Hi, our particle analyzer customers run long series, and someone has to stand there pouring one tube after another into the instrument. I want an autosampler with a robot arm in the catalogue for university and industry labs, about 120 a year. It takes an open tube, adds solvent, pours the sample into the analyzer on its left and puts the tube back, all unattended. Tubes are glass, 16 x 100 mm, and at least 50 should fit. The solvent is water-based, from a one-litre GL45 bottle, and drips must stay away from the electrics.

On the bench it gets 650 mm of width, including whatever ties it to the analyzer, and 600 mm of depth. The working surface should be no higher than 450 mm, so people can load it seated. Keep it under 40 kg. Three analyzer feet fix its place. They need clear holes of 38, 38 and 32 mm: the second is 174 mm behind the first, the third 50 mm left of the second and 23 mm behind it. The arm carries 0.6 kg where it grips, reaches 500 mm from shoulder to tool mount, turns each joint at 150°/s and repeats within 0.5 mm. The tool mount is ISO 9409-1-50-4-M6. Supply is 230 V, rated power 350 W. At an emergency stop or a power cut the arm must not fall and the tube must not drop.

We're a machining and sheet-metal shop with two fitters free for this. Aim for a build cost of €12,000 and at most €15,000 of tooling. The arm is to be our own, not a resold one, and one technician should be able to replace a failed joint at the customer's.

The designer's answer:

## What pouring asks of the arm

The tube has to be lifted upright, held under a nozzle, tipped over the analyzer and returned.

| Layout | Result |
|---|---|
| Gantry with a tilting gripper | Its rails must span racks and analyzer, and it blocks loading from above |
| Four-axis arm with a vertical tool | Compact, but it cannot tip a tube |
| Six-axis arm | Reaches over the analyzer and tips the tube at any heading; chosen |

Gripping is the second problem. From above, the fingers fit between crowded tubes, but the gripper covers the mouth. From the side the mouth is free, but the gripper then lies level, about 50 mm wide at its nose, and the tubes in front of the wanted one block its way.

So the arm lifts tubes from above, stands each one in a block on the deck, and grips it again from the side. The racks then hold 2 x 30 = 60 tubes. The 34 mm pitch comes from the fingers: opened by 2 mm each to pass over a tube, they reach 25 mm from its axis, and the next glass starts at 26 mm. The pockets are 16.6 mm, with mouths opened to 19.6 mm to catch a tube that arrives off centre.

## Arm lengths from the farthest tube

The farthest tube stands 300 mm from the arm's upright axis. To lift it over its neighbours with the tool pointing down, the wrist centre must be about 265 mm above the shoulder: √(300² + 265²) = 400 mm. Links of 210 and 210.5 mm give 420 mm. Two 180 mm links would fall 40 mm short. With 159.3 mm from wrist to tool mount, the reach is 580 mm.

## Torque, joint by joint

The worst case is the arm stretched level with 0.6 kg at the grip, 673 mm from the shoulder: 0.6 x 9.81 x 0.673 = 4.0 N m. The arm's own weight is an estimate until the first one is weighed.

| Joint | Load + own weight, N m | Rated / peak, N m |
|---|---|---|
| Base | upright axis, acceleration only | 24 / 31 |
| Shoulder | 4.0 + 16 = 20 | 24 / 31 |
| Elbow | 2.7 + 7.5 = 10.2 | 13 / 28 |
| Forearm roll, wrist bend | 1.5 + 1.8 = 3.3 | 5 / 11 |
| Tool roll | small, load near the axis | 5 / 11 |

Three module sizes cover six joints. One size down fails at both places: 13 N m at the shoulder, 5 N m at the elbow.

Repeatability picks the gear. Five arc minutes of play in a planetary gear would be 673 x 0.00145 = 1.0 mm at the tube. Strain wave gears of 100:1 have practically none. At 180°/s the motor turns at 3000 rpm. The large motor gives 0.5 N m x 100 x 0.62 = 31 N m.

A crossed roller bearing in each reducer carries the link. Under drive torque the hardest-worked output screws are the elbow's ten M3 on a 36 mm circle: 28 / (10 x 0.018) = 156 N each, against about 300 N of friction under a 2,000 N preload.

## Holding still without power

A friction brake strong enough to hold would need a large coil. Instead, a spring drops a 6 mm pin between the four teeth of a star on the motor shaft, and the coil holds it out with 0.9 W. A rigid star would shock the gear, so it sits between two friction linings. At the shoulder it slips at 0.35 x 59 N x 2 x 11.2 mm = 0.46 N m, over twice the 0.20 N m that the load puts on the shaft.

The price is up to a quarter turn of the motor before a tooth meets the pin, which is 0.9° at the joint.

## Gripper

A 0.3 N m gear motor drives two racks from one pinion of 6 mm pitch radius: 0.3 / (2 x 0.006) = 25 N per finger. With friction of 0.2 that holds 2 x 25 x 0.2 = 10 N against a weight of 5.9 N. The rest allows 4.1 / 0.6 = 6.8 m/s² of acceleration along the tube, less on wet glass, and the controller must stay below that. Each jaw moves 8 mm. The fingers have an upright groove for the first grip and a cross notch for the second.

## Wet front, dry back

A bottle on the deck would take rack space, so it stands below, behind a clear door. With its hose fittings it is 261 mm high, and 370 mm posts leave room for hose bends. A bent liner closes the bay off from the electrics. The floor under the bottle is sunk 4.5 mm and open at the front, so a spill leaves at the front, away from the electrics. A peristaltic pump on the liner feeds a gooseneck over a beaker sunk in the deck.

The deck carries the arm, so deck and floor are 10 mm plates joined by four profile posts. The docking plate holds the analyzer's feet in through holes.

Some of the deck's screw holes and the seat of the arm foot lie over the electrics, and a spill on the deck would run through them. So the foot stands on an O-ring that lies inside its four screws, and these go in with thread sealant. Silicone closes the countersinks of the post screws, the open end of the earth thread, and the edges of the lamp and the regrip block. The model's building steps include the O-ring, but not yet the thread sealant and this silicone.

## Cables through turning joints

Nine loose cores run through the hollow shafts, gripped at both ends of each twist so that no plug is turned. The tool roll is too short for twisting and has a four-circuit slip ring. Three drive boards, each for two joints, keep motor leads short. Bought parts include reducers, motors, encoders, pump, 24 V supply, safety relay and contactors.

## Making 120 a year on €15,000 of tooling

Five link shells and seven lids would swallow the tooling money in dies and moulds. Printed lids need no tool, which leaves up to €3,000 for each shell's pattern and core box.

| Pieces | Material | Process and what it asks |
|---|---|---|
| Floor, deck, docking plate | aluminium 6061-T6 | milled, anodised |
| Posts | aluminium 6063-T6 | sawn slot profile, tapped ends |
| Panels, bay liner | aluminium 5052-H32, 1.5 mm | laser cut, bent where needed, powder coated |
| Door | acrylic, 5 mm | laser cut; clamped at its two hinge corners |
| Link shells | aluminium A356 | sand cast with one core, 4 mm walls, seats milled |
| Lids, gooseneck, regrip block, handle, fingers | PA12 | nylon powder printing |
| Tube racks | acetal | milled |
| Motor housings | aluminium 6061-T6 | turned |
| Rotor shafts | steel C45 | turned, hardened and ground under the seals |
| Brake stars | stainless spring steel 301 | laser cut |
| Jaw racks / pinion | brass C360 / steel C45 | milled / turned; teeth cut |

## Order of building, and swapping a joint

Reducer, motor, brake and encoder are built on the bench as one cartridge, which screws into its shell from the mouth. Links are then joined through their open lids, cores threaded, and lids closed. Cabinet, bay and electrics go together next, then door and deck. The arm is screwed down from below through the deck while the sides are open; side and rear panels follow, and beaker, racks and tubes go on last. In service, a failed joint leaves as a cartridge once the lids are open, its cores are drawn out and the next link is off. The base joint also needs the left panel off and the arm lifted from its foot.

## Check against the brief

| Target | Verdict |
|---|---|
| Dose, pour and return unattended | open: the model's moves still lack the side grip at the block and the return to the rack, which must be added; the buyer must also give the place and height of the analyzer's inlet before the pour can be checked |
| 50 tubes | met, 60 places; the 1 mm between open fingers and the next glass is to be tested with leaning tubes |
| 650 x 600 mm on the bench | open until the guard is laid out; without it and with the door shut, 553 x 518 mm with docking plate and handle, but without the plugs at the back; the open door swings out over the bench's front, and the arm reaches out over the analyzer |
| Surface up to 450 mm | met, 392 mm |
| Under 40 kg | open: 35 kg estimated without the guard, which must stay under 5 kg; that is 1.4 m² of 3 mm polycarbonate at 3.6 kg/m², frame not counted, and may not be enough to enclose the arm; to be weighed |
| Analyzer feet | met, holes of 38, 38 and 32 mm at the given places |
| GL45 litre bottle | met, 101 mm wide and 261 mm high with fittings, in a bay 105 mm deep and 370 mm high |
| 0.6 kg at the grip | rated torque covers the estimated load; to be tested |
| Reach 500 mm | met, 580 mm |
| 150°/s | designed for 180°/s; to be tested under load |
| Repeats within 0.5 mm | to be tested |
| ISO 9409-1-50-4-M6 | met, four M6 on a 50 mm circle, 31.5 mm recess, 6 mm pin |
| 230 V, 350 W | 230 V met; the supply gives 24 V x 14.6 A = 350 W, and with its losses it may draw about 400 W from the mains, to be measured; so the controller holds the motors to 10 A, 2 A less than their fuse allows, which gives 12.6 x 24 x 400 / 350 = 346 W if all else takes no more than 2.6 A, but slows moves of several joints; with only 4 W to spare, the measured draw must set the final limit |
| Drips | bottle and beaker: met by layout; a broken full bottle, and a spill on the sealed deck, to be tested |
| Arm must not fall | open: brakes hold, but from rest the tube may sink about 22 mm if shoulder, elbow and wrist all catch late; the buyer has to say whether that counts as falling, and if so the star needs more teeth and a faster pin; the slip after a power cut at full speed is to be worked out, then tested |
| Tube must not drop | emergency stop: the gripper stays live, but the jolt with 0.6 kg is to be tested; power cut: missed so far, as only untested gear friction holds it; a spring must press each finger shut with at least 5.9 / (2 x 0.2) = 15 N, more if the jolt or wet glass asks for it, and the motor must still open against it with its 25 N; the racks leave little room for springs in the gripper frame, so their fit is to be checked |
| Joint swapped by one technician | possible by layout; to be tested |
| €12,000 and €15,000 | not costed; sand casting, printed lids and shared joint modules serve them, but quotes and working hours must be added up before release |
| 120 a year with two fitters | not shown: each must finish 60 a year, more than one a week, so the building time has to be worked out |

Trade-offs I accept: the joints have no hard stops, so the controller limits travel. The encoders sit on the motor side, so a swapped joint is referenced by dimples at its seam. The motors share 10 A at most, and cannot all peak together. The upper arm is opened for its lids, so its stiffness needs a test.

I do not accept an open arm beside people who load racks: at 180°/s its grip moves at 0.673 x 3.14 = 2.1 m/s. It needs a clear guard whose door switch stops it through the safety relay; whether that fits into 650 x 600 mm has to be worked out.

The model that follows still lacks the guard and the jaw spring; both needs are missed so far, and both hold up its release.

design.py (build123d, millimetres) builds the pieces and their assembly, and ends with product, the parts list, where each made piece names the folder of its shop programs. Its other words: bodies: what moves as one, the first standing still; joins: how the copies of a body hold; joints: a tree, each at 0 in the pose drawn; holds_by: the pair that keeps a setting, or hand, or load; stops: copies that meet at the end of a range; couples: gears, screws, belts and cables; cables: drawn only; order: each copy with the way it comes from, and how far; show: about six seconds of the product at work; yearly: how many are made in a year; spec: the ratings, loads, sizes and flows of such a product; drives: what moves each axis; tools: tool points with their payload. Part 1 of 5:

FILE: design.py
"""Autosampler for a particle analyzer: a cabinet with solvent bay and tube racks, and a six-axis arm with a gripper."""

import math
from collections import defaultdict, namedtuple

from build123d import *


# ---------------------------------------------------------------- cabinet
PLATE = 10  # floor, deck and docking plate
PAD = 2  # rubber feet
FLOOR_TOP = PAD + PLATE
POST_LENGTH = 370
DECK_UNDER = FLOOR_TOP + POST_LENGTH
DECK_TOP = DECK_UNDER + PLATE
FRONT_HALF, FACET_ANGLE = 119, 30
DECK_HALF, DECK_DEPTH = 201, 500
FLOOR_HALF, FLOOR_DEPTH = 199, 490
EDGE_BREAK = 0.4
SHEET, BEND_RADIUS = 1.5, 1.5
PANEL_GAP = 0.5
PANEL_HEIGHT = POST_LENGTH - 2 * PANEL_GAP
SIDE_X, SEAM_Y = 197, 132
JAMB_X, JAMB_NOSE, JAMB_END = 120.5, 3.5, 32
PROFILE = 30  # slot 8 profile
POST_X = SIDE_X - SHEET - PROFILE / 2
REAR_POST_Y = 472
REAR_Y = REAR_POST_Y + PROFILE / 2
SLOT_YS = (SEAM_Y - PROFILE / 2, SEAM_Y + PROFILE / 2, REAR_POST_Y)
POST_SCREWS = [(s * POST_X, y) for s in (1, -1) for y in SLOT_YS]
DECK_POST_SCREWS = [(x, y) for x, y in POST_SCREWS if y > SEAM_Y]  # one to a post
PANEL_SCREW_ZS = (FLOOR_TOP + 20, DECK_UNDER - 20)
SLOT_LIP = 2.2
FEET = [(s * x, y) for s in (1, -1) for x, y in ((150, 55), (150, 470))]

BAY_HALF, BAY_DEPTH, BAY_KNEE, BAY_FRONT = 55, 116, 38, 12
BAY_TAB, BAY_TAB_SCREWS = (70, 22), [(-22, 130), (22, 130)]
JAMB_SCREW_Y, JAMB_SCREW_ZS, CATCH_SCREW_ZS = 23, (50, 344), (185, 209)
SUMP_HALF, SUMP_DEPTH, MAT = 80, 4.5, 1.5

DOCK_X, DOCK_FRONT = -352, 194
DOCK_SOCKETS = [(-263, 241, 38), (-263, 415, 38), (-313, 438, 32)]
DOCK_GROOVE_XS, DOCK_GROOVE = (-300, -250), (15, 5)
LAP_WIDTH, LAP_YS = 26, (210, 440)
LAP_SCREWS = [(-FLOOR_HALF + LAP_WIDTH / 2, y) for y in (245, 325, 405)]
DOCK_FEET = [(-328, 222), (-328, 385)]

DOOR_X, DOOR_Z, DOOR_Y, DOOR_THICK = (-108, 118), (16, 378), 4, 5
HINGE_LENGTH, HINGE_YS, HINGE_HEIGHT, HINGE_BASE, HINGE_PIN_X = 34, (-7, 9), 24, 7, 7
HINGE_SLOT, CLAMP_PLATE = (-2.6, 4.4), (30, 16)
PIVOT = (-101, DOOR_Y - HINGE_SLOT[0])
BUSH_FLANGE = 1
DOOR_SWING = 159
HANDLE_X, HANDLE_Z, HANDLE_SCREW_ZS = 105, 197, (-16, 16)

STOP_Z, RESET_Z, BUTTON_HOLE, BUTTON_ALONG = 272, 122, 22.3, 46
VENT_AT, VENT_HOLE, VENT_PITCH, VENT_ROWS = (251, 265), 7, (7.8, 9), (8, 9, 10, 9, 10, 9, 10, 9, 10, 9, 8)
FAN, FAN_THICK, FAN_HOLES = 92, 14, 82.5
INLET_AT, NETWORK_AT, INTAKE_AT = (-100, 70), (-135, 150), (60, 110)  # rear panel
INLET_CUTOUT, INLET_SCREWS = (28, 48), 40  # IEC 60320 C14 module

BOTTLE_AT, BEAKER_AT, LAMP_AT, SPOUT_AT, BLOCK_AT = (-29, 62), (2, 72), (145, 56), (66, 72), (-149, 81)
PUMP_ALONG, PUMP_Z, PUMP_SCREWS, PUMP_HOLE = 33, 198, 56, 38
CLIP_Z, CLIP_ALONG = 295, (-5.5, 20.5)
BEAKER_PROUD, CUP_SCREWS = 18, [(0, -33), (0, 33)]
SPOUT_RISE, SPOUT_RADIUS, SPOUT_DROP, SPOUT_SCREWS = 170, 33, 12, [(x, y) for x in (-11, 8) for y in (-10, 10)]
SPOUT_COVER, SPOUT_COVER_Z, SPOUT_COVER_PROUD, KEEPER_SCREW = (8, 18), 36, 3, (6.5, 0)
KEEPER, KEEPER_X, NOZZLE_COLLAR, PRINT_PLAY = (16, 10, 2.5), 2, (7.5, 1), 0.3
BLOCK, BLOCK_SCREWS, BLOCK_WINDOW, BLOCK_HOLES = (66, 66, 53), [(-22, -22), (22, 22)], (-10, 38.5), [(-19, 40), (-19, 33)]
BEAM_Y, BEAM, EMITTER, EMITTER_AT = -6.6, 2, (12, 4, 18), (-19, 36.5)
BLOCK_LEADS = [(18, BLOCK_WINDOW[0]), (EMITTER_AT[0], BEAM_Y)]
RACK, RACK_X, RACK_YS = (215, 169.5, 40), 50, (245, 415)
RACK_GRID, RACK_PITCH, RACK_POCKET = (5, 6), (34, 22.5), (16.6, 34)
RACK_GRIP, RACK_RIB, RACK_EDGE, RACK_CHAMFER = (10, 35), 8, 8, 1
RACK_PINS = [(-85, 0), (85, 12)]  # one stands aside, so that a rack seats one way round only
TUBE = (16, 100)
TUBE_SPOTS = [((i - (RACK_GRID[0] - 1) / 2) * RACK_PITCH[0], (j - (RACK_GRID[1] - 1) / 2) * RACK_PITCH[1]) for i in range(RACK_GRID[0]) for j in range(RACK_GRID[1])]

SUPPLY_AT, SUPPLY_HOLES = (45, 410), (150, 50)
CONTROLLER_AT, CONTROLLER_HOLES = (-60, 262), (160, 108)
RAIL_AT, RAIL_LENGTH, RAIL_HOLES = (100, 240), 210, (-100, 100)
RAIL_UNITS = {"Safety relay": (22.5, 99, 110), "Contactor": (27, 85, 75), "Brake chopper": (35, 90, 90), "Fuse terminals": (37, 50, 50),
              "Backup cell": (18, 70, 60), "Earth terminal": (12, 50, 50)}
STATION_BOARD, STATION_BOARD_AT, STATION_BOARD_HOLES = (70, 50), (0, 168), (62, 42)
STATION_PLUGS = dict(supply=(18, 19), bus=(-17, 19), emitter=(0, 19), pump=(15, -19), sensor=(-18, -19), fan=(29, 0), lamp=(-3, -19), ring=(-29, 0))
EARTH_AT, DECK_EARTH_AT, REAR_EARTH_AT, SIDE_EARTH_AT = (-135, 440), (110, 300), (-55, 70), (420, 90)
FRONT_EARTH_AT, LINER_EARTH_AT = (75, 110), (-29, 45)

# ---------------------------------------------------------------- arm
FOOT_AT = (-138, 345)
SHOULDER_HEIGHT, UPPER_ARM, FOREARM, TOOL_REACH, ARM_OFFSET = 187, 210, 210.5, 159.3, 6
POSE = dict(J1=-28, J2=-10.5, J3=101, J4=0, J5=89.5, J6=-57)  # from upright and stretched
TRAVEL = dict(J1=360, J2=125, J3=130, J4=360, J5=120, J6=360)
J1_SEAM, J2_SEAM, J3_SEAM, J4_SEAM, J5_SEAM, J6_SEAM = 157, 18, 20, 128, 20, 121  # from where the two axes of the shell cross
GAP = 0.6  # between links
WALL, LID_WALL, LID_GAP, LID_CORNER = 4, 2.2, 0.4, 5
FOOT_DIAMETER, FOOT_CONE, FOOT_NECK, FOOT_SCREWS = 124, 22, 92, 110
FOOT_HEIGHT = SHOULDER_HEIGHT - J1_SEAM
FOOT_BORE, FOOT_SPIGOT, FOOT_DOWEL, FOOT_LEAD = 56, (62, 3), (38, 0), (0, 44)
BRACKET, BRACKET_POSTS, BRACKET_ANGLE, BRACKET_DROP = (92, 20, 3), 80, 135, 60  # holds the harness under the foot
MARK, MARK_FROM_SEAM, RING_MARK_ANGLE = (2, 0.5), 3.5, 135  # the dimples that a joint is referenced by
LAMP_RING = 98
RING_DIAMETER, RING_LENGTH, RING_BORE, RING_SCREWS = 74, 33, 66, 54
FLANGE_DIAMETER, FLANGE_CIRCLE, FLANGE_RECESS, FLANGE_TURN = 63, 50, 31.5, 22.5  # ISO 9409-1-50-4-M6
FLANGE_Z, FLANGE_THICK = TOOL_REACH - J6_SEAM, 12
FLANGE_PIN = FLANGE_TURN + 135
PORT_Z, BUTTON_ANGLES, SOCKET_ANGLE = 18.5, (15, 75), 245
TOOL_BOARD, TOOL_BOARD_BORE, TOOL_BOARD_CIRCLE, TOOL_BOARD_POST = 50, 6, 43, 6
TOOL_PLUGS = {"harness": (8.5, 270), "button 1": (17, 200), "button 2": (17, 245), "gripper": (16, 100)}  # radius and angle
DRIVE_BOARD, DRIVE_BOARD_HOLES, DRIVE_BOARD_Z, BOARD_SPACER, BOARD_THICK = (50, 42), (42, 34), -52, 1, 1.6
DRIVE_NOTCH, BRIDGE_AT, THERMAL_PAD = (18, 15), (19, 3), (8, 18, 1.2)
DRIVE_EAR, CAN_AT = [(25, 19, 2), (33, 27, 3), (25, 35, 3), (11, 21, 2)], (24, 26)  # each of two ears carries a capacitor of the DC link
DRIVE_PLUGS = {"power A": (0, 0), "signal A": (-13.4, -13.8), "motor A": (-10.8, BRIDGE_AT[1]), "encoder A": (13.4, -14), "brake A": (-20.5, -10),
               "power B": (0, 16.5), "signal B": (-11.6, 16.8), "motor B": (10.8, BRIDGE_AT[1]), "encoder B": (11.3, 16.8), "brake B": (0, 8.3)}

# Depths run inward from the seam; the output stands OUTPUT_FACE beyond it. Rated and peak are N m at the output. The reducers are of the hat type:
# size 17 bears 39 on average and 54 at its peak, the high-torque size 14 bears 14 and 36. Gears give 0.62 of ratio times motor torque,
# and the large size peaks at the 8 A of its driver. The joint modules, with all their sizes and ratings
Size = namedtuple("Size", "name gear flange circle screws screw_length thick boss spline spline_length cup output output_circle output_screws "
                          "housing housing_flange body stator stator_bore stator_length washer grade motor rated peak grams")
LARGE = Size("Large", 17, 80, 73, 12, 25, 15, 66, 60, 4.5, 44, 52, 44, 16, 66, 4, 57, 50, 30, 20, 0.3, "hat type", "50x14 24 V 0.5 Nm", 24, 31, (354, 170, 46, 105, 32))
MEDIUM = Size("Medium", 14, 70, 63, 8, 20, 11, 56, 51, 4.5, 36, 44, 36, 10, 56, 4, 55, 50, 30, 16, 0.25, "high-torque hat type", "50x10 24 V 0.27 Nm", 13, 28, (262, 120, 28, 66, 21))
SMALL = Size("Small", 11, 62, 55, 6, 20, 11, 48, 39, 1.5, 29, 38, 30, 8, 48, 3, 47, 38, 25, 12, 0.18, "hat type", "38x06 24 V 0.1 Nm", 5, 11, (158, 68, 14, 40, 12))
RATIO = 100
REDUCER_FACE, OUTPUT_FACE, LINK_PLATE, SEAT_RING, CABLE_HOLE, DOWEL_RADIUS = 4, 3, 8, 8, 15, 10.5
TUBE_COLLAR, COLLAR_RECESS = (16.4, 1), (17, 1.2)
BEARING, PRELOAD, WASHER_FITTED, WASHER_FREE = (15, 24, 5), (20.6, 23.6, 0.35), 1, 1.6  # 6802 C3, and the wave spring behind the front one
SEAL, SEAL_WEB, SEAL_HUB, NOSE_SEAL, NOSE_SEAL_GAP = (18, 24, 3), (0.3, 1.5), 26, (14, 20, 3), 0.5
SHAFT_BORE, SHAFT_SEAT, WAVE_SEAT, MAGNET_SEAT, SHAFT_TAIL, KEY_SLOT, WINDING_HEAD = 11, BEARING[0] + 0.006, 16, 17, 13.5, (3, 1.5), 3
SHAFT_HRC, SHAFT_SKIN = 52, 0.5  # under the lip seals, as DIN 3760 asks
STAR, STAR_ROOT, STAR_THICK, STAR_TEETH, STAR_TOOTH = 35, 27.5, 1.5, 4, (5, 11)  # a tooth's half angles, at its tip and its root
HUB, HUB_FLATS, HUB_FLANGE, CLUTCH, LINING, PRESSURE_WASHER = 18, 17, (0.3, 1.3), 26, 0.5, 1
BRAKE_THREAD, BRAKE_NUT, NUT_TRAVEL, ENCODER_RING = (15, 1), (22, 3), 0.6, (22, 2)
BRAKE_SPRING, SPRING_TURNS, SPRING_FITTED, SPRING_FREE = (18.3, 22), 3, 2, 5
POST_CIRCLE, POST_ANGLES, PLATE_DOWEL_ANGLES, STANDOFF = 41, (30, 150, 270), (210, 330), 13
END_PLATE, END_PLATE_THICK, END_PLATE_BORE = 47, 3, 12
SOLENOID, SOLENOID_AT, SOLENOID_EARS, SOLENOID_FLANGE, SOLENOID_NOTCH = (14, 16), (0, 18.5), 19, 2, 15
BRAKE_PIN, BRAKE_STROKE, SPACER = (6, 12), 2, (5, 6)
READ_HEAD, READ_HEAD_Y, READ_HEAD_PITCHES, READ_HEAD_PEG = (21, 6.2, 3), -14.6, (6, 16), (3, 3.5)  # the pitches of its screws and of its pegs
MOTOR_LEAD, MOTOR_LEAD_AT = 4, (POST_CIRCLE / 2, 0)
CABLE_TUBE, DRIVE_SLOT, SLIP_RING, SLIP_RING_ROTOR = (10, 7), (2, 3), (12, 9), (5, 6)
HOLDER_FLANGE, HOLDER_PITCH, HOLDER_PILOT, HOLDER_NOSE, NOSE_X = (24, 8, 1.2), 18, 1, (8.8, 4.8), -2
SLEEVE, SLEEVE_END, SLEEVE_SQUEEZE, TIE = (4.2, 5.8, 10), 4, 0.3, (2.5, 1)
CLIP, CLIP_EYE, CLIP_REACH, CLIP_SEAT = (7, 1), 7.5, 13, 7  # the clip's band, its screw's distance, and its own from the output's screws
Depths = namedtuple("Depths", "reducer seat gear bearing nose stator floor back star washer nut ring tail plate")


def depths(size):
    """Where a module's parts end along its axis."""
    reducer = -REDUCER_FACE - size.thick
    gear = reducer - size.spline_length
    bearing = gear + 7
    stator = gear - 2 - size.stator_length
    back = stator - 2 - BEARING[2]
    star = back - HUB_FLANGE[1] - LINING - STAR_THICK
    washer = star - LINING - PRESSURE_WASHER
    nut = washer - SPRING_FITTED
    ring = nut - BRAKE_NUT[1] - NUT_TRAVEL - 0.2
    return Depths(reducer, reducer - size.housing_flange, gear, bearing, bearing + BEARING[2] + NOSE_SEAL[2], stator, stator - 1, back, star, washer, nut, ring,
                  ring - ENCODER_RING[1], back - STANDOFF)


# Each link lies along Z with its cross axes along X. A row is (z, x0, x1, half width, x of the widest line, fullness at x0
# and at x1, blend); z is a pair where the row slants. "start" and "end" are the faces of the barrels at its ends.
SHOULDER = dict(end=J2_SEAM, rows=[(-J1_SEAM, -48, 48, 48, 0, 2, 2, 0), ((-101, -76), -48, 48, 48, 0, 2, 2, 34),
                                   ((-76, -73), -63, 1, 46, -26, 2.7, 2.1, 18), (0, -63, 1, 48, -26, 2.7, 2.1, 52)],
                seam=-30, lid_end=-87, screws=[(0, 42), (40.5, -62), (-40.5, -62)], sizes=(LARGE, LARGE), mouth=-J1_SEAM)
ELBOW = dict(end=J3_SEAM, rows=[(-J4_SEAM, -37, 37, 37, 0, 2, 2, 0), ((-108, -67), -37, 37, 37, 0, 2, 2, 30),
                                ((-52, -63), -53, 4, 40, -24, 2.7, 2.1, 26), (0, -53, 4, 41, -24, 2.7, 2.1, 46)],
             seam=-27, lid_end=-89, screws=[(0, 35), (34, -46), (-34, -46)], sizes=(SMALL, MEDIUM), mouth=-J4_SEAM)
WRIST = dict(end=J5_SEAM, rows=[(-J6_SEAM, -37, 37, 37, 0, 2, 2, 0), ((-86, -57), -37, 37, 37, 0, 2, 2, 34),
                                ((-58, -51), -51, 5, 35, -21, 2.7, 2, 18), (0, -51, 5, 38, -21, 2.7, 2, 34)],
             seam=-24, lid_end=-79, screws=[(0, 32), (30, -47), (-30, -47)], sizes=(SMALL, SMALL), mouth=-J6_SEAM)
UPPER = dict(start=J2_SEAM + GAP, end=ARM_OFFSET - J3_SEAM - GAP,
             rows=[(0, 22, 65, 48, 42, 2.8, 2.7, 40), ((81, 108), 22, 65, 42, 42, 2.8, 2.7, 40),
                   ((109, 136), -57, -17, 38, -37, 2.7, 2.8, 34), (UPPER_ARM, -57, -17, 41, -37, 2.7, 2.8, 34)])
LOWER_SEAM, LOWER_SCREWS = 47, [(s * y, z) for s in (1, -1) for y, z in ((37.5, 66), (24.5, -34))]
UPPER_SEAM, UPPER_SCREWS = -40, [(s * y, z) for s in (1, -1) for y, z in ((33, 146), (24.5, 235))]
FORK = FOREARM - J4_SEAM
FORE = dict(end=J5_SEAM + GAP, rows=[(GAP - FORK, -37, 37, 37, 0, 2, 2, 0), ((-68, -72), -37, 37, 37, 0, 2, 2, 12),
                                     (-52, 22, 58, 38, 41, 3.2, 2.6, 24), (0, 23, 56, 38, 38, 2.8, 2.6, 30)])
FORE_SEAM, FORE_SCREWS, CUFF_SCREWS = 45, [(0, 31), (31, -40), (-31, -40)], [(-18, 20), (-18, -20)]
LUG, LID_FLOOR, LEDGE = (8, 9), 2, (16, 5)
SECTION_ANGLES = (0, 1.5, 4, 9, 17, *range(27, 154, 9), 163, 171, 176, 178.5, 180)

# ---------------------------------------------------------------- gripper, along Z from the flange
GRIP_PLATE, GRIP_RIM_Z, GRIP_RIM_THREAD = (79, 7), 4, 7
GRIP_RIM = {0: 42.5, 90: 42.5, 180: 54, 270: 42.5}  # the housing's reach at each of its screws
GRIP_SHELL = dict(rows=[(1, -54, 42.5, 42.5, 0, 1.8, 2, 0), (25, -54, 42.5, 42.5, 0, 1.8, 2, 9), (44, -35, 36, 34, 0, 2.2, 2.3, 16),
                        (83, -26, 26, 22, 0, 4, 4, 0)])
GRIP_WALL, GRIP_NOSE, GRIP_LEAD = 3, 2, (-47, -6)
GRIP_POST, GRIP_POST_X = 60, 17.5
GRIP_FRAME, GRIP_WEB, GRIP_COVER, GRIP_CORNER = (44, 33, 13), 5, 3, 5
GRIP_FRAME_Z = GRIP_PLATE[1] + GRIP_POST
GRIP_END = GRIP_FRAME_Z + GRIP_FRAME[2] + GRIP_COVER
GRIP_MOTOR_SCREWS = [(0, -9), (0, 9)]
MODULE, PINION_TEETH, PINION_WIDTH, BACKLASH, RACK_GAPS = 0.5, 24, 7, 0.04, range(-7, 10)
PITCH_RADIUS = MODULE * PINION_TEETH / 2
JAW_X, JAW_BACK, JAW_THICK, JAW_PLAY = (-11, 15), 13, 7.9, 0.05
JAW_SCREWS, JAW_TRAVEL = [(7, 10), (12, 10)], (-2, 6)
FINGER_X, FINGER_WIDTH, FINGER_LENGTH, FINGER_PAD, FINGER_CHAMFER = (4.3, 21), 14, 25, (10.2, 5), 1.2

TAP_DRILL = {2: 1.6, 2.5: 2.05, 3: 2.5, 4: 3.3, 5: 4.2, 6: 5, 8: 6.8}
PITCH = {2: 0.4, 2.5: 0.45, 3: 0.5, 4: 0.7, 5: 0.8, 6: 1, 8: 1.25}
CLEAR = {2: 2.4, 2.5: 2.9, 3: 3.4, 4: 4.5, 5: 5.5, 6: 6.6, 8: 9}
SUNK_HEAD = 2.24  # ISO 10642
PRESS, SLIP = 0.015, 0.02  # a pressed seat is so much under size, and a sliding or bonded one so much over
UP = (Align.CENTER, Align.CENTER, Align.MIN)
DOWN = (Align.CENTER, Align.CENTER, Align.MAX)
FLIP = Rot(180, 0, 0)


# ================================================================ sketches and features
def polar(radius, angle):
    return radius * math.cos(math.radians(angle)), radius * math.sin(math.radians(angle))


def circle_of(diameter, count, start=0):
    return [polar(diameter / 2, start + 360 * k / count) for k in range(count)]


def corners_of(width, depth, at=(0, 0), radius=0):
    return [(at[0] + sx * width / 2, at[1] + sy * depth / 2, radius)[:3 if radius else 2] for sx, sy in ((-1, -1), (1, -1), (1, 1), (-1, 1))]


def shifted(spots, by):
    return [(x + by[0], y + by[1]) for x, y in spots]


def corner_arcs(corners):
    """For each corner (x, y[, radius]) of a closed outline: where its round starts and ends, and its centre. A negative radius is a chamfer."""
    arcs = []
    for before, (x, y, *r), after in zip([corners[-1], *corners], corners, [*corners[1:], corners[0]]):
        p, radius = Vector(x, y), r[0] if r else 0
        a, b = (Vector(before[:2]) - p).normalized(), (Vector(after[:2]) - p).normalized()
        half = math.radians(a.get_angle(b)) / 2
        leg = radius / math.tan(half) if radius > 0 else -radius
        arcs.append((p + a * leg, p + b * leg, p + (a + b).normalized() * radius / math.sin(half) if radius > 0 else None))
    return arcs


def outline(corners, plane=Plane.XY):
    """The face inside such an outline, on a plane."""
    arcs, edges = corner_arcs(corners), []
    for (start, end, centre), (onward, *_) in zip(arcs, [*arcs[1:], arcs[0]]):
        if centre is not None:
            edges.append(Edge.make_three_point_arc(start, centre + ((start + end) / 2 - centre).normalized() * (start - centre).length, end))
        elif (end - start).length > 1e-6:
            edges.append(Edge.make_line(start, end))
        if (onward - end).length > 1e-6:
            edges.append(Edge.make_line(end, onward))
    return plane * Face(Wire(edges))


def prism(corners, low, high, plane=Plane.XY, mode=Mode.ADD):
    extrude(outline(corners, plane.offset(low)), high - low, dir=plane.z_dir, mode=mode)


def turned(profile, mode=Mode.ADD):
    """Revolves (radius, z) corners about Z."""
    revolve(outline(profile, Plane.XZ), Axis.Z, mode=mode)


def rounds(spots, diameter, low, high, plane=Plane.XY, mode=Mode.ADD):
    with Locations(*[Location(plane) * Pos(x, y, min(low, high)) for x, y in spots]):
        Cylinder(diameter / 2, abs(high - low), align=UP, mode=mode)


def holes(spots, diameter, low, high, plane=Plane.XY):
    rounds(spots, diameter, low, high, plane, Mode.SUBTRACT)


def block(x, y, z, mode=Mode.ADD):
    with Locations((x[0], y[0], z[0])):
        Box(x[1] - x[0], y[1] - y[0], z[1] - z[0], align=Align.MIN, mode=mode)


def sunk_holes(spots, size, depth, plane):
    """Countersunk clearance holes, down from a plane."""
    with Locations(*[Location(plane) * Pos(x, y) for x, y in spots]):
        Cylinder(CLEAR[size] / 2, depth, align=DOWN, mode=Mode.SUBTRACT)
        Cone(size / 2, SUNK_HEAD * size / 2, (SUNK_HEAD - 1) * size / 2, align=DOWN, mode=Mode.SUBTRACT)


def blind_threads(spots, size, depth, plane):
    """Tapped holes, down from a plane, drilled three pitches deeper."""
    holes(spots, size, -depth, 0, plane)
    holes(spots, TAP_DRILL[size], -depth - 3 * PITCH[size], 0, plane)


def level(z, up=1):
    """A level plane with the piece's own x; looking down, its y is reversed."""
    return Plane((0, 0, z), (1, 0, 0), (0, 0, up))


def from_below(spots):
    return [(x, -y) for x, y in spots]


def radial(angle, radius, z):
    return Plane((*polar(radius, angle), z), (0, 0, 1), (*polar(1, angle), 0))


def marks(planes):
    for plane in planes:
        holes([(0, 0)], MARK[0], -MARK[1], 1, plane)


def bent_section(path):
    """The section of a sheet whose outer face follows path, with every bend to the right."""
    points = [Vector(p) for p in path]
    normals = [(b - a).normalized().cross(Vector(0, 0, 1)) for a, b in zip(points, points[1:])]
    pairs = zip([normals[0], *normals], [*normals, normals[-1]])
    inner = [p + (a + b) * (SHEET / (1 + a.dot(b))) for p, (a, b) in zip(points, pairs)]
    bends = [0, *[1] * (len(path) - 2), 0]
    return [(p.X, p.Y, k * (BEND_RADIUS + SHEET)) for p, k in zip(points, bends)] + [(p.X, p.Y, k * BEND_RADIUS) for p, k in zip(inner, bends)][::-1]


# ================================================================ flowing skins
def half_section(z, x0, x1, width, mid, n0, n1):
    """Points over the half of a row at y > 0, from x1 to x0."""
    z0, z1 = z if isinstance(z, tuple) else (z, z)
    points = []
    for angle in SECTION_ANGLES:
        c, s = polar(1, angle)
        reach, n = (x1 - mid, n1) if c > 0 else (mid - x0, n0)
        full = (abs(c) ** n + abs(s) ** n) ** (-1 / n)
        points.append(Vector(mid + reach * full * c, width * full * s, z1 + (z0 - z1) * (1 - c) / 2))
    return points


def barrel(row, face, up):
    """The mitre where a row turns into a round barrel along X, and that barrel's rim at x = face."""
    z, _, x1, width = row[:4]
    side = up if face >= x1 else -up
    mitre = [Vector(p.X, p.Y, z + side * math.copysign(math.sqrt(max(width ** 2 - p.Y ** 2, 0)), angle - 90))
             for angle, p in zip(SECTION_ANGLES, half_section(*row[:7]))]
    return [mitre, [Vector(face, p.Y, p.Z) for p in mitre]]


def blended(line, blends):
    """A lengthwise line with its corners rounded off."""
    share = [min(1, 0.85 * (q - p).length / (a + b)) for p, q, a, b in zip(line, line[1:], blends, blends[1:])]
    net = [line[0]]
    for k, p in enumerate(line[1:-1], 1):
        net += [p + (line[k - 1] - p).normalized() * blends[k] * share[k - 1], p, p + (line[k + 1] - p).normalized() * blends[k] * share[k]]
    net.append(line[-1])
    for _ in range(2):
        mids = [(p + q) / 2 for p, q in zip(net, net[1:])]
        net = [net[0], mids[0], *(q for k in range(1, len(mids)) for q in ((mids[k - 1] + mids[k]) / 4 + net[k] / 2, mids[k])), net[-1]]
    return net


def inset(sections, wall):
    """The same sections one wall further in, and 1 past both ends."""
    last, moved = len(sections) - 1, []
    for i, row in enumerate(sections):
        along = [(q - p).normalized() for p, q in zip(sections[max(i - 1, 0)], sections[min(i + 1, last)])]
        if i in (0, last):
            square = (row[-1] - row[0]).cross(Vector(0, 1, 0)).normalized()
            along = [square * math.copysign(1, square.dot(way)) for way in along]
        across = [Vector(0, 1, 0), *(q - p for p, q in zip(row, row[2:])), Vector(0, -1, 0)]
        moved.append([p - c.cross(a).normalized() * wall + a * ((i == last) - (i == 0)) for p, a, c in zip(row, along, across)])
    return moved


def skin(link, wall=0):
    """The lofted outer body of a link; with a wall, the room inside it."""
    rows, blends = [half_section(*r[:7]) for r in link["rows"]], [r[7] for r in link["rows"]]
    if "start" in link:
        rows[:1], blends = barrel(link["rows"][0], link["start"], -1)[::-1], [0, *blends]
    if "end" in link:
        rows[-1:], blends = barrel(link["rows"][-1], link["end"], 1), [*blends, 0]
    sections = [list(row) for row in zip(*(blended(line, blends) for line in zip(*rows)))]
    sections = inset(sections, wall) if wall else sections
    half = Face.make_surface_from_array_of_points(sections, tol=0.03, min_deg=3, max_deg=3)
    rims = [min(half.edges(), key=lambda e: (e @ 0.5 - row[len(row) // 2]).length) for row in (sections[0], sections[-1])]
    return Solid(Shell([half, half.mirror(Plane.XZ), *(Face(Wire([rim, rim.mirror(Plane.XZ)])) for rim in rims)])).fix()


# ================================================================ cabinet
def plan(half, depth, rear_radius):
    cut = (half - FRONT_HALF) * math.tan(math.radians(FACET_ANGLE))
    return [(-FRONT_HALF, 0, 20), (FRONT_HALF, 0, 20), (half, cut, 5), (half, depth, rear_radius), (-half, depth, rear_radius), (-half, cut, 5)]


FLOOR_PLAN, DECK_PLAN = plan(FLOOR_HALF, FLOOR_DEPTH, 4), plan(DECK_HALF, DECK_DEPTH, 8)
SUMP = [(-SUMP_HALF, -10), (SUMP_HALF, -10), (SUMP_HALF, 81, 9), (BAY_HALF - 2, BAY_DEPTH - 3, 9), (2 - BAY_HALF, BAY_DEPTH - 3, 9), (-SUMP_HALF, 81, 9)]
LAP = [(-FLOOR_HALF - 10, LAP_YS[0]), (LAP_WIDTH - FLOOR_HALF, LAP_YS[0], 9), (LAP_WIDTH - FLOOR_HALF, LAP_YS[1], 9), (-FLOOR_HALF - 10, LAP_YS[1])]
TONGUE_X, TONGUE_YS = LAP_WIDTH - FLOOR_HALF - 0.3, (LAP_YS[0] + 10, LAP_YS[1] - 10)
DOCK_EDGE = -FLOOR_HALF - 0.3
DOCK_PLAN = [(DOCK_X, DOCK_FRONT, 6), (DOCK_EDGE, DOCK_FRONT), (DOCK_EDGE, TONGUE_YS[0] - 5, 9), (TONGUE_X, TONGUE_YS[0] + 21, 6),
             (TONGUE_X, TONGUE_YS[1] - 21, 6), (DOCK_EDGE, TONGUE_YS[1] + 5, 9), (DOCK_EDGE, DECK_DEPTH), (DOCK_X, DECK_DEPTH, 25)]
SUPPLY_SCREWS = corners_of(*SUPPLY_HOLES, SUPPLY_AT) + corners_of(*CONTROLLER_HOLES, CONTROLLER_AT)
RAIL_SCREWS = [(RAIL_AT[0], RAIL_AT[1] + y) for y in RAIL_HOLES]
FLOOR_THREADS = {4: [*BAY_TAB_SCREWS, *RAIL_SCREWS, EARTH_AT], 3: corners_of(*STATION_BOARD_HOLES, STATION_BOARD_AT)}
RACK_PIN_SPOTS = [spot for y in RACK_YS for spot in shifted(RACK_PINS, (RACK_X, y))]
DECK_PINS = RACK_PIN_SPOTS + shifted([FOOT_DOWEL], FOOT_AT)
DECK_THREADS = {6: shifted(circle_of(FOOT_SCREWS, 4, 45), FOOT_AT), 4: [*shifted(CUP_SCREWS, BEAKER_AT), DECK_EARTH_AT],
                3: shifted(circle_of(BRACKET_POSTS, 2, BRACKET_ANGLE), FOOT_AT)}
DECK_SCREWS = shifted(SPOUT_SCREWS, SPOUT_AT) + shifted(BLOCK_SCREWS, BLOCK_AT)
DECK_OPENINGS = [(FOOT_AT, FOOT_SPIGOT[0]), (BEAKER_AT, 51), (LAMP_AT, 30.5)]
DECK_LEADS = [SPOUT_AT, *shifted(BLOCK_LEADS, BLOCK_AT), *shifted([FOOT_LEAD], FOOT_AT)]
BUSH_SEAT, LEAD_HOLE, RACK_PIN, PIVOT_PIN = (7, 6), 6, 6, 5


def make_floor_plate():
    with BuildPart() as plate:
        prism(FLOOR_PLAN, PAD, FLOOR_TOP)
        chamfer(plate.edges().group_by(Axis.Z)[-1], EDGE_BREAK)
        prism(SUMP, FLOOR_TOP - SUMP_DEPTH, FLOOR_TOP, mode=Mode.SUBTRACT)
        prism(LAP, PAD, PAD + PLATE / 2, mode=Mode.SUBTRACT)
        sunk_holes(from_below(POST_SCREWS), 8, PLATE, level(PAD, -1))
        sunk_holes(from_below(SUPPLY_SCREWS), 4, PLATE, level(PAD, -1))
        for size, spots in (*FLOOR_THREADS.items(), (4, LAP_SCREWS)):
            holes(spots, size, PAD, FLOOR_TOP)
        holes([PIVOT], BUSH_SEAT[0], PAD, FLOOR_TOP)
    return plate.part


def make_deck_plate():
    with BuildPart() as plate:
        prism(DECK_PLAN, DECK_UNDER, DECK_TOP)
        chamfer(plate.edges().group_by(Axis.Z)[-1], EDGE_BREAK)
        sunk_holes(DECK_POST_SCREWS, 8, PLATE, level(DECK_TOP))
        for size, spots in DECK_THREADS.items():
            holes(spots, size, DECK_UNDER, DECK_TOP)
        for spot, diameter in DECK_OPENINGS:
            holes([spot], diameter, DECK_UNDER, DECK_TOP)
        holes(DECK_SCREWS, CLEAR[4], DECK_UNDER, DECK_TOP)
        holes(DECK_LEADS, LEAD_HOLE, DECK_UNDER, DECK_TOP)
        holes(DECK_PINS, RACK_PIN - PRESS, DECK_UNDER, DECK_TOP)
        holes([PIVOT], BUSH_SEAT[0], DECK_UNDER, DECK_UNDER + BUSH_SEAT[1])
    return plate.part


def make_docking_plate():
    with BuildPart() as plate:
        prism(DOCK_PLAN, PAD, FLOOR_TOP)
        block((DOCK_EDGE, TONGUE_X), LAP_YS, (PAD + PLATE / 2, FLOOR_TOP), Mode.SUBTRACT)
        for x in DOCK_GROOVE_XS:
            block((x - DOCK_GROOVE[0] / 2, x + DOCK_GROOVE[0] / 2), (DOCK_FRONT, DECK_DEPTH), (PAD, PAD + DOCK_GROOVE[1]), Mode.SUBTRACT)
        for x, y, diameter in DOCK_SOCKETS:  # take the analyzer's feet
            holes([(x, y)], diameter, PAD, FLOOR_TOP)
        sunk_holes(from_below(LAP_SCREWS), 4, PLATE, level(PAD, -1))
    return plate.part


def post_section(cells):
    """A slot 8 profile of one or two square cells along Y, and the middles of its screw ports."""
    half, ports = PROFILE / 2, [(0, (k - (cells - 1) / 2) * PROFILE) for k in range(cells)]
    slot = [(0, -4.1), (SLOT_LIP, -4.1), (SLOT_LIP, -8.2), (4.5, -8.2), (8.5, -4.2), (8.5, 4.2), (4.5, 8.2), (SLOT_LIP, 8.2), (SLOT_LIP, 4.1), (0, 4.1)]
    corners = []
    for angle, along in ((0, ports), (90, ports[-1:]), (180, ports[::-1]), (270, ports[:1])):
        for port, last in zip(along, [False] * (len(along) - 1) + [True]):
            points = [(half - depth, side) for depth, side in slot] + [(half, half - 1), (half - 1, half)] * last
            corners += [tuple(Vector(port) + Vector(p).rotate(Axis.Z, angle))[:2] for p in points]
    return corners, ports


POST_THREAD = 14
POST_VOID = corners_of(20, 9)


def make_post(cells):
    corners, ports = post_section(cells)
    with BuildPart() as post:
        prism(corners, 0, POST_LENGTH)
        holes(ports, TAP_DRILL[8], 0, POST_LENGTH)
        if cells > 1:
            prism(POST_VOID, 0, POST_LENGTH, mode=Mode.SUBTRACT)
        holes(ports, 8, 0, POST_THREAD)
        holes(ports, 8, POST_LENGTH - POST_THREAD, POST_LENGTH)
    return post.part


def make_front_post():
    return make_post(2)


def make_rear_post():
    return make_post(1)


PANEL_Z = (FLOOR_TOP + PANEL_GAP, DECK_UNDER - PANEL_GAP)
FRONT_PATH = [(SIDE_X, SEAM_Y - PANEL_GAP), (SIDE_X, JAMB_NOSE + (SIDE_X - JAMB_X) * math.tan(math.radians(FACET_ANGLE))), (JAMB_X, JAMB_NOSE), (JAMB_X, JAMB_END)]
BAY_PATH = [(-JAMB_X, BAY_FRONT), (-JAMB_X, BAY_KNEE), (-BAY_HALF, BAY_DEPTH), (BAY_HALF, BAY_DEPTH), (JAMB_X, BAY_KNEE), (JAMB_X, BAY_FRONT)]
FACET = Plane((*(Vector(JAMB_X, JAMB_NOSE) + Vector(polar(BUTTON_ALONG, FACET_ANGLE))),), (*polar(1, FACET_ANGLE), 0), (*polar(1, FACET_ANGLE - 90), 0))
BAY_SLANT = (Vector(BAY_PATH[4]) - Vector(BAY_PATH[3])).normalized()
PUMP_WALL = Plane(Vector(BAY_PATH[3]) + BAY_SLANT * PUMP_ALONG, BAY_SLANT, BAY_SLANT.cross(Vector(0, 0, 1))).offset(SHEET)
PUMP_HOLES = [(0, PUMP_Z + s * PUMP_SCREWS / 2) for s in (1, -1)]
CLIP_HOLES = [(x, CLIP_Z) for x in CLIP_ALONG]
CLINCH_HOLE = 4.2


def make_front_panel(buttons):
    with BuildPart() as panel:
        prism(bent_section(FRONT_PATH), *PANEL_Z)
        holes([(SLOT_YS[0], z) for z in PANEL_SCREW_ZS], CLEAR[6], SIDE_X - SHEET, SIDE_X, Plane.YZ)
        holes([FRONT_EARTH_AT], 4, SIDE_X - SHEET, SIDE_X, Plane.YZ)
        holes([(JAMB_SCREW_Y, z) for z in JAMB_SCREW_ZS + CATCH_SCREW_ZS * buttons], CLINCH_HOLE, JAMB_X, JAMB_X + SHEET, Plane.YZ)
        if buttons:
            holes([(0, STOP_Z), (0, RESET_Z)], BUTTON_HOLE, -SHEET, 0, FACET)
    return panel.part


def make_right_front_panel():
    return make_front_panel(True)


def make_left_front_panel():
    return mirror(make_front_panel(False), Plane.YZ)


def honeycomb(at):
    return [(at[0] + (i - (len(VENT_ROWS) - 1) / 2) * VENT_PITCH[0], at[1] + (j - (rows - 1) / 2) * VENT_PITCH[1]) for i, rows in enumerate(VENT_ROWS) for j in range(rows)]


# Flat panels: outline, round holes by diameter, windows. Side panels are drawn in (y, z), the rear panel in (x, z).
PANEL_MID = sum(PANEL_Z) / 2
SIDE_OUTLINE = corners_of(REAR_Y - SEAM_Y - PANEL_GAP, PANEL_HEIGHT, ((REAR_Y + SEAM_Y + PANEL_GAP) / 2, PANEL_MID), 1)
SIDE_SCREWS = [(y, z) for y in SLOT_YS[1:] for z in PANEL_SCREW_ZS]
REAR_SCREWS = [(s * POST_X, z) for s in (1, -1) for z in PANEL_SCREW_ZS]
FAN_STUDS = corners_of(FAN_HOLES, FAN_HOLES, VENT_AT)
INLET_HOLES = [(INLET_AT[0] + s * INLET_SCREWS / 2, INLET_AT[1]) for s in (1, -1)]
LEFT_PANEL = (SIDE_OUTLINE, {CLEAR[6]: SIDE_SCREWS, 4: [SIDE_EARTH_AT]}, [])
RIGHT_PANEL = (SIDE_OUTLINE, {CLEAR[6]: SIDE_SCREWS, VENT_HOLE: honeycomb(VENT_AT), 3: FAN_STUDS, 4: [SIDE_EARTH_AT]}, [])
REAR_PANEL = (corners_of(2 * SIDE_X, PANEL_HEIGHT, (0, PANEL_MID), 1),
              {CLEAR[6]: REAR_SCREWS, VENT_HOLE: honeycomb(INTAKE_AT), CLINCH_HOLE: INLET_HOLES, 20.5: [NETWORK_AT], 4: [REAR_EARTH_AT]}, [corners_of(*INLET_CUTOUT, INLET_AT, 2)])


def make_flat(edge, drilled, windows, thickness=SHEET):
    with BuildPart() as flat:
        with BuildSketch():
            add(outline(edge))
            for diameter, spots in drilled.items():
                with Locations(*spots):
                    Circle(diameter / 2, mode=Mode.SUBTRACT)
            for window in windows:
                add(outline(window), mode=Mode.SUBTRACT)
        extrude(amount=thickness, dir=(0, 0, 1))
    return flat.part


def make_left_panel():
    return make_flat(*LEFT_PANEL)


def make_right_panel():
    return make_flat(*RIGHT_PANEL)


def make_rear_panel():
    return make_flat(*REAR_PANEL)


BAY_RELIEF = (2, 4)


def make_bay_liner():
    inside, half = BAY_DEPTH - SHEET, BAY_TAB[0] / 2
    with BuildPart() as liner:
        prism(bent_section(BAY_PATH), *PANEL_Z)
        block((-half - BAY_RELIEF[0], half + BAY_RELIEF[0]), (inside, BAY_DEPTH), (FLOOR_TOP, FLOOR_TOP + BAY_RELIEF[1]), Mode.SUBTRACT)
        prism(bent_section([(BAY_DEPTH + BAY_TAB[1], FLOOR_TOP), (inside, FLOOR_TOP), (inside, FLOOR_TOP + BAY_RELIEF[1])]), -half, half, Plane.YZ)
        holes(BAY_TAB_SCREWS, CLEAR[4], FLOOR_TOP, FLOOR_TOP + SHEET)
        holes([LINER_EARTH_AT], 4, -BAY_DEPTH, -inside, Plane.XZ)
        holes([(JAMB_SCREW_Y, z) for z in JAMB_SCREW_ZS], CLEAR[3], -JAMB_X, JAMB_X, Plane.YZ)
        holes([(JAMB_SCREW_Y, z) for z in CATCH_SCREW_ZS], CLEAR[3], 0, JAMB_X, Plane.YZ)
        holes([(0, PUMP_Z)], PUMP_HOLE, -SHEET, 0, PUMP_WALL)
        holes(PUMP_HOLES + CLIP_HOLES, CLINCH_HOLE, -SHEET, 0, PUMP_WALL)
    return liner.part


MAT_OUTLINE = [(x - math.copysign(0.5, x), max(y - 0.5, 2), 9 if y > 0 else 3) for x, y, *_ in SUMP]


def make_drip_mat():
    return make_flat(MAT_OUTLINE, {}, [], MAT)


HINGE_X = PIVOT[0] + HINGE_PIN_X
HINGE_ZS = (FLOOR_TOP + BUSH_FLANGE, DECK_UNDER - BUSH_FLANGE - 0.4)
NOTCH_X, NOTCH_ZS = HINGE_X + HINGE_LENGTH / 2 + 0.3, (HINGE_ZS[0] + HINGE_BASE, HINGE_ZS[1] - HINGE_BASE)
HANDLE_SCREWS = [(HANDLE_X, HANDLE_Z + z) for z in HANDLE_SCREW_ZS]
DOOR_OUTLINE = [(NOTCH_X, DOOR_Z[0]), (DOOR_X[1], DOOR_Z[0], 2), (DOOR_X[1], DOOR_Z[1], 2), (NOTCH_X, DOOR_Z[1]),
                (NOTCH_X, NOTCH_ZS[1]), (DOOR_X[0], NOTCH_ZS[1]), (DOOR_X[0], NOTCH_ZS[0]), (NOTCH_X, NOTCH_ZS[0])]
DOOR = (DOOR_OUTLINE, {CLEAR[4]: HANDLE_SCREWS}, [])
HINGE_OUTLINE = corners_of(HINGE_LENGTH, HINGE_YS[1] - HINGE_YS[0], (0, sum(HINGE_YS) / 2), 1.5)
HINGE_PINS, HINGE_SET_SCREWS = [(s * HINGE_PIN_X, 0) for s in (1, -1)], [(s * 9, HINGE_BASE + CLAMP_PLATE[1] / 2) for s in (1, -1)]
CLAMP = (corners_of(*CLAMP_PLATE, radius=1), {}, [])
STRIKE = (corners_of(22, 44, (HANDLE_X, HANDLE_Z), 3), {CLEAR[4]: HANDLE_SCREWS}, [])


def make_door():
    return make_flat(*DOOR, DOOR_THICK)


def make_door_hinge():
    """Clamps a corner of the pane. It has two pin holes, so that one piece serves above and below."""
    with BuildPart() as hinge:
        prism(HINGE_OUTLINE, 0, HINGE_HEIGHT)
        block((-HINGE_LENGTH, HINGE_LENGTH), HINGE_SLOT, (HINGE_BASE, HINGE_HEIGHT), Mode.SUBTRACT)
        holes(HINGE_PINS, PIVOT_PIN - PRESS, 0, HINGE_BASE)
        holes(HINGE_SET_SCREWS, 4, -HINGE_YS[1], 0, Plane.XZ)
    return hinge.part


def make_clamp_plate():
    """Spreads the force of a hinge's set screws over the acrylic."""
    return make_flat(*CLAMP)


def make_strike_plate():
    return make_flat(*STRIKE)


def make_door_handle():
    """Stands on the pane, with a lip for the fingers."""
    with BuildPart() as handle:
        prism([(13, 0), (-13, 0), (-13, -8, 2), (-6, -11, 3), (-6, -16, 2), (-23, -16, 1), (-23, -22, 1), (8, -22, 2), (13, -17, 2)], -26, 26)
        prism([(13, 26, 2), (-14, 26, 2), (-23, 17, 2), (-23, -17, 2), (-14, -26, 2), (13, -26, 2)], 0, 22, Plane.XZ, Mode.INTERSECT)
        holes([(0, z) for z in HANDLE_SCREW_ZS], 5, 0, 7.5, Plane.XZ)
    return handle.part


RACK_GRIPS = [(s * RACK_RIB / 2, s * (RACK[1] / 2 - RACK_EDGE))[::s] for s in (1, -1)]
RACK_OUTLINE, RACK_LEAD_IN, RACK_PIN_HOLE = corners_of(*RACK[:2], radius=4), 1.5, (6.3, 8)
RACK_PIN_LEAD_IN = 2
RACK_NOTCHES = [corners_of(2 * RACK_GRIP[0], y1 - y0, (side * RACK[0] / 2, (y0 + y1) / 2), 6.5) for side in (1, -1) for y0, y1 in RACK_GRIPS]

def make_tube_rack():
    """Thirty pockets with led-in mouths, and two grips at each end."""
    height = RACK[2]
    with BuildPart() as rack:
        prism(RACK_OUTLINE, 0, height)
        chamfer(rack.edges().group_by(Axis.Z)[-1], RACK_CHAMFER)
        holes(TUBE_SPOTS, RACK_POCKET[0], height - RACK_POCKET[1], height)
        with Locations(*[(x, y, height) for x, y in TUBE_SPOTS]):
            Cone(RACK_POCKET[0] / 2, RACK_POCKET[0] / 2 + RACK_LEAD_IN, RACK_LEAD_IN, align=DOWN, mode=Mode.SUBTRACT)
        for notch in RACK_NOTCHES:
            prism(notch, 0, RACK_GRIP[1], mode=Mode.SUBTRACT)
        holes(RACK_PINS, RACK_PIN_HOLE[0], 0, RACK_PIN_HOLE[1])
        with Locations(*RACK_PINS):
            Cone(RACK_PIN_HOLE[0] / 2 + RACK_PIN_LEAD_IN, RACK_PIN_HOLE[0] / 2, RACK_PIN_LEAD_IN, align=UP, mode=Mode.SUBTRACT)
    return rack.part


SPOUT_STEM, SPOUT_FLANK = 1.5, -17
OUTLET = (2 * (SPOUT_STEM - SPOUT_RADIUS), 0, SPOUT_RISE - SPOUT_DROP)


def make_gooseneck():
    """The solvent tube is pushed through its channel and ends over the beaker."""
    def section(x0, x1, depth):
        return corners_of(x1 - x0, depth, ((x0 + x1) / 2, 0), -4)

    top, outlet = section(-10, 13, 21), Plane(OUTLET)
    bend = Axis((SPOUT_STEM - SPOUT_RADIUS, 0, SPOUT_RISE), (0, -1, 0))
    rows = (0, SPOUT_FLANK, 14, 31), (45, SPOUT_FLANK, 14, 31), (60, -15, 13, 26), (72, -14, 13, 26), (75, -14, 13, 23), (140, -10, 13, 21), (SPOUT_RISE, -10, 13, 21)
    with BuildPart() as neck:
        loft([outline(section(*row), level(z)) for z, *row in rows], ruled=True)
        revolve(outline(top, level(SPOUT_RISE)), bend, 180)
        prism([(OUTLET[0] - x, y, r) for x, y, r in top], OUTLET[2], SPOUT_RISE)
        holes([(0, 0)], LEAD_HOLE, 0, SPOUT_RISE)
        revolve(level(SPOUT_RISE) * Face(Wire.make_circle(LEAD_HOLE / 2)), bend, 180, mode=Mode.SUBTRACT)
        holes([(0, 0)], LEAD_HOLE, 0, SPOUT_DROP, outlet)
        prism(corners_of(KEEPER[0] + 2 * PRINT_PLAY, KEEPER[1] + 2 * PRINT_PLAY, (KEEPER_X, 0)), 0, KEEPER[2], outlet, Mode.SUBTRACT)
        holes([KEEPER_SCREW], 3.5, KEEPER[2], KEEPER[2] + 5.5, outlet)
        prism(corners_of(*SPOUT_COVER, (0, SPOUT_COVER_Z), 3.9), SPOUT_FLANK, SPOUT_FLANK + 1, Plane.YZ, Mode.SUBTRACT)
        holes(SPOUT_SCREWS, 5, 0, 8)
    return neck.part


def make_gooseneck_cover():
    """The pale oval on the flank that faces the beaker."""
    with BuildPart() as cover:
        prism(corners_of(*(size - PRINT_PLAY for size in SPOUT_COVER), radius=3.8), -1, SPOUT_COVER_PROUD)
        fillet(cover.edges().group_by(Axis.Z)[-1], 2)
    return cover.part


def make_nozzle_keeper():
    """Lies flush in the gooseneck's outlet and holds the nozzle by its collar; one screw frees it."""
    thick = KEEPER[2]
    with BuildPart() as keeper:
        prism(corners_of(*KEEPER[:2], (KEEPER_X, 0), 1), 0, thick)
        holes([(0, 0)], 4 + PRINT_PLAY, 0, thick)
        holes([(0, 0)], NOZZLE_COLLAR[0] + PRINT_PLAY, thick - NOZZLE_COLLAR[1], thick)
        holes([KEEPER_SCREW], CLEAR[2.5], 0, thick)
    return keeper.part


EMITTER_SCREW_Y = 3 - BLOCK[1] / 2


def make_regrip_block():
    """Holds a tube upright while the arm takes a new grip. A light barrier grazes the tube's wall, which bends the beam away, full or empty."""
    (width, depth, height), (long, thick, tall) = BLOCK, EMITTER
    with BuildPart() as holder:
        prism(corners_of(width, depth, radius=4), 0, height)
        prism([(-width / 2, height), (-width / 2, height - 6), (7 - width / 2, height)], -depth / 2, depth / 2, Plane.XZ, Mode.SUBTRACT)
        turned([(0, 6), (8.4, 6), (8.4, height - 10), (14, height), (0, height)], Mode.SUBTRACT)
        prism(corners_of(20, 13, BLOCK_WINDOW, 3), 15, width / 2, Plane.YZ, Mode.SUBTRACT)
        prism(corners_of(thick + 0.5, tall + 0.6, (BEAM_Y + 0.25, EMITTER_AT[1])), -width / 2, EMITTER_AT[0] + long / 2 + 0.3, Plane.YZ, Mode.SUBTRACT)
        holes([(BEAM_Y, BLOCK_WINDOW[1])], BEAM, -15, 15, Plane.YZ)
        holes([(BLOCK_WINDOW[0] - 6, BLOCK_WINDOW[1])], 2.3, 4.5, 15, Plane.YZ)
        holes(BLOCK_LEADS[:1], LEAD_HOLE, 0, BLOCK_WINDOW[1])
        holes(BLOCK_LEADS[1:], LEAD_HOLE, 0, EMITTER_AT[1] - tall / 2 + 1)
        holes(BLOCK_HOLES, 5, -EMITTER_SCREW_Y, depth / 2, Plane.XZ)
        holes(BLOCK_HOLES[:1], CLEAR[2.5], -BEAM_Y, depth / 2, Plane.XZ)
        holes(BLOCK_SCREWS, 5, 0, 8)
        for x, y in ((-1, 1), (1, -1)):  # saves powder
            prism(corners_of(16, 14, (x * 21, y * 23), 3), 0, 28, mode=Mode.SUBTRACT)
    return holder.part


BEAKER = (50, 70)
CUP_DEPTH = BEAKER[1] - BEAKER_PROUD - PLATE


def make_beaker_cup():
    """Hangs under the deck."""
    with BuildPart() as cup:
        prism(corners_of(56, 76, radius=22), -4, 0)
        rounds([(0, 0)], 56, -CUP_DEPTH - 2.5, 0)
        holes([(0, 0)], BEAKER[0] + 1, -CUP_DEPTH, 0)
        holes(CUP_SCREWS, CLEAR[4], -4, 0)
    return cup.part


def make_station_board():
    return make_flat(corners_of(*STATION_BOARD, radius=2), {3.2: corners_of(*STATION_BOARD_HOLES)}, [], BOARD_THICK)


# ================================================================ arm: shells and lids
def mouths(link):
    """The seams of a motor link's two modules, facing out, with +x toward the drive board."""
    return Plane((0, 0, link["mouth"]), (-1, 0, 0), (0, 0, -1)), Plane((link["end"], 0, 0), (0, 0, -1), (1, 0, 0))


# Seams of the outputs that the two passive links are screwed to, facing into the link.
UPPER_OUTPUTS = [(Plane((J2_SEAM, 0, 0), (0, 0, -1), (1, 0, 0)), LARGE), (Plane((ARM_OFFSET - J3_SEAM, 0, UPPER_ARM), (0, 0, 1), (-1, 0, 0)), MEDIUM)]
FORE_OUTPUTS = [(level(-FORK), SMALL), (Plane((J5_SEAM, 0, 0), (0, 0, -1), (1, 0, 0)), SMALL)]
DOWEL_SPOT = [(0, DOWEL_RADIUS)]
# Over three of these four plates the harness runs to a clip: the plane of that clip, with +x along the cores.
UPPER_CLIPS, FORE_CLIPS = ([Plane(plane.origin + along * (size.output_circle / 2 + CLIP_REACH), along, plane.z_dir) for (plane, size), along in runs]
                           for runs in (zip(UPPER_OUTPUTS, (Vector(0, 0, 1), Vector(0, 0, -1))), [(FORE_OUTPUTS[1], Vector(0, 0, -1))]))
CLIP_SPOT = [(0, CLIP_EYE)]
BOARD_SCREWS = corners_of(*DRIVE_BOARD_HOLES, (0, DRIVE_BOARD_Z))
DRIVE_PEGS = [shifted([DRIVE_PLUGS[plug]], by)[0]  # of the Molex Nano-Fit headers
              for plug, by in (("motor A", (-0.1, -1.25)), ("motor B", (0.1, 1.25)), ("power A", (-1.15, 0)), ("power B", (-1.15, 0)))]
DRIVE_OUTLINE = [*((side * DRIVE_NOTCH[0] / 2, rise - DRIVE_BOARD[1] / 2, 2) for side, rise in ((-1, 0), (-1, DRIVE_NOTCH[1]), (1, DRIVE_NOTCH[1]), (1, 0))),
                 corners_of(*DRIVE_BOARD, radius=2)[1], *DRIVE_EAR, *((-x, y, r) for x, y, r in DRIVE_EAR[::-1]), corners_of(*DRIVE_BOARD, radius=2)[0]]
LID_THREAD, CAST_PLATE, FAR = 5, LINK_PLATE + 1.6, 90


def lid_plane(seam, side):
    """A lid's seam, facing out; its x is the link's y, reversed on the left, and its y the link's z."""
    return Plane((seam, 0, 0), (0, side, 0), (side, 0, 0))


def module_dowel(size):
    """Between two screws of the flange; it clocks reducer, motor housing and shell."""
    return [polar(size.circle / 2, 180 / size.screws)]


def notched(size):
    """Whether a shell's register needs a notch to let this module's solenoid through."""
    return size.housing < 2 * SOLENOID_AT[1] + SOLENOID_NOTCH


def mark_at(seam, angle, radius, side=1):
    """The plane of a reference mark on a barrel, on that side of its seam."""
    return Plane(Location(seam) * Location(radial(angle, radius, side * MARK_FROM_SEAM)))


def motor_marks(link):
    return [mark_at(seam, 270, link["rows"][k][3], -1) for seam, k in zip(mouths(link), (0, -1))]


UPPER_MARKS = [mark_at(seam, 270, UPPER["rows"][k][3]) for (seam, _), k in zip(UPPER_OUTPUTS, (0, -1))]
FORE_MARKS = [mark_at(seam, angle, FORE["rows"][k][3]) for (seam, _), k, angle in zip(FORE_OUTPUTS, (0, -1), (270, 180))]


def lid_outline(link, gap):
    """What a motor link's lid covers, seen along Y."""
    seam, end = link["seam"] - gap, link["lid_end"] + gap
    return [(seam, end, LID_CORNER - gap), (seam, FAR), (-FAR, FAR), (-FAR, end)]


def lugs(spots, seam, side, mode=Mode.SUBTRACT):
    rounds(spots, LUG[0], -LUG[1], 3, lid_plane(seam, side), mode)


def motor_room(link, stock=0):
    """The hollow of a link that holds two modules; with stock, as cast."""
    with BuildPart() as room:
        add(skin(link, WALL))
        for plane, size, row in zip(mouths(link), link["sizes"], (link["rows"][0], link["rows"][-1])):
            seat = depths(size).seat
            holes([(0, 0)], 2 * row[3] - WALL, seat - SEAT_RING, 2, plane)
            rounds([(0, 0)], size.flange + 1 - 2 * stock, seat + stock, 2, plane)
            rounds([(0, 0)], size.housing - 2 * stock, seat - SEAT_RING - 1, 2, plane)
        for side in (1, -1):
            ledge = corners_of(FAR, DRIVE_BOARD[1], (side * (LEDGE[0] + FAR / 2), DRIVE_BOARD_Z), 3)
            prism(ledge, -LEDGE[1], 3, lid_plane(link["seam"], -1), Mode.SUBTRACT)
        lugs(link["screws"], link["seam"], -1)
    return room.part


def make_motor_shell(link):
    plane = lid_plane(link["seam"], -1)
    with BuildPart() as shell:
        add(skin(link))
        add(motor_room(link), mode=Mode.SUBTRACT)
        prism(lid_outline(link, 0), -FAR, FAR, Plane.XZ, Mode.SUBTRACT)
        for mouth, size in zip(mouths(link), link["sizes"]):
            seat = depths(size).seat
            holes(circle_of(size.circle, size.screws), 3, seat - SEAT_RING, seat, mouth)
            holes(module_dowel(size), 3 + SLIP, seat - SEAT_RING, seat, mouth)
            if notched(size):
                holes([SOLENOID_AT], SOLENOID_NOTCH, seat - SEAT_RING, seat, mouth)
        blind_threads(link["screws"], 2, LID_THREAD, plane)
        holes(BOARD_SCREWS, 2.5, -LEDGE[1], 0, plane)
        marks(motor_marks(link))
    return shell.part


def make_shoulder_shell():
    return make_motor_shell(SHOULDER)


def make_elbow_shell():
    return make_motor_shell(ELBOW)


def make_wrist_shell():
    return make_motor_shell(WRIST)
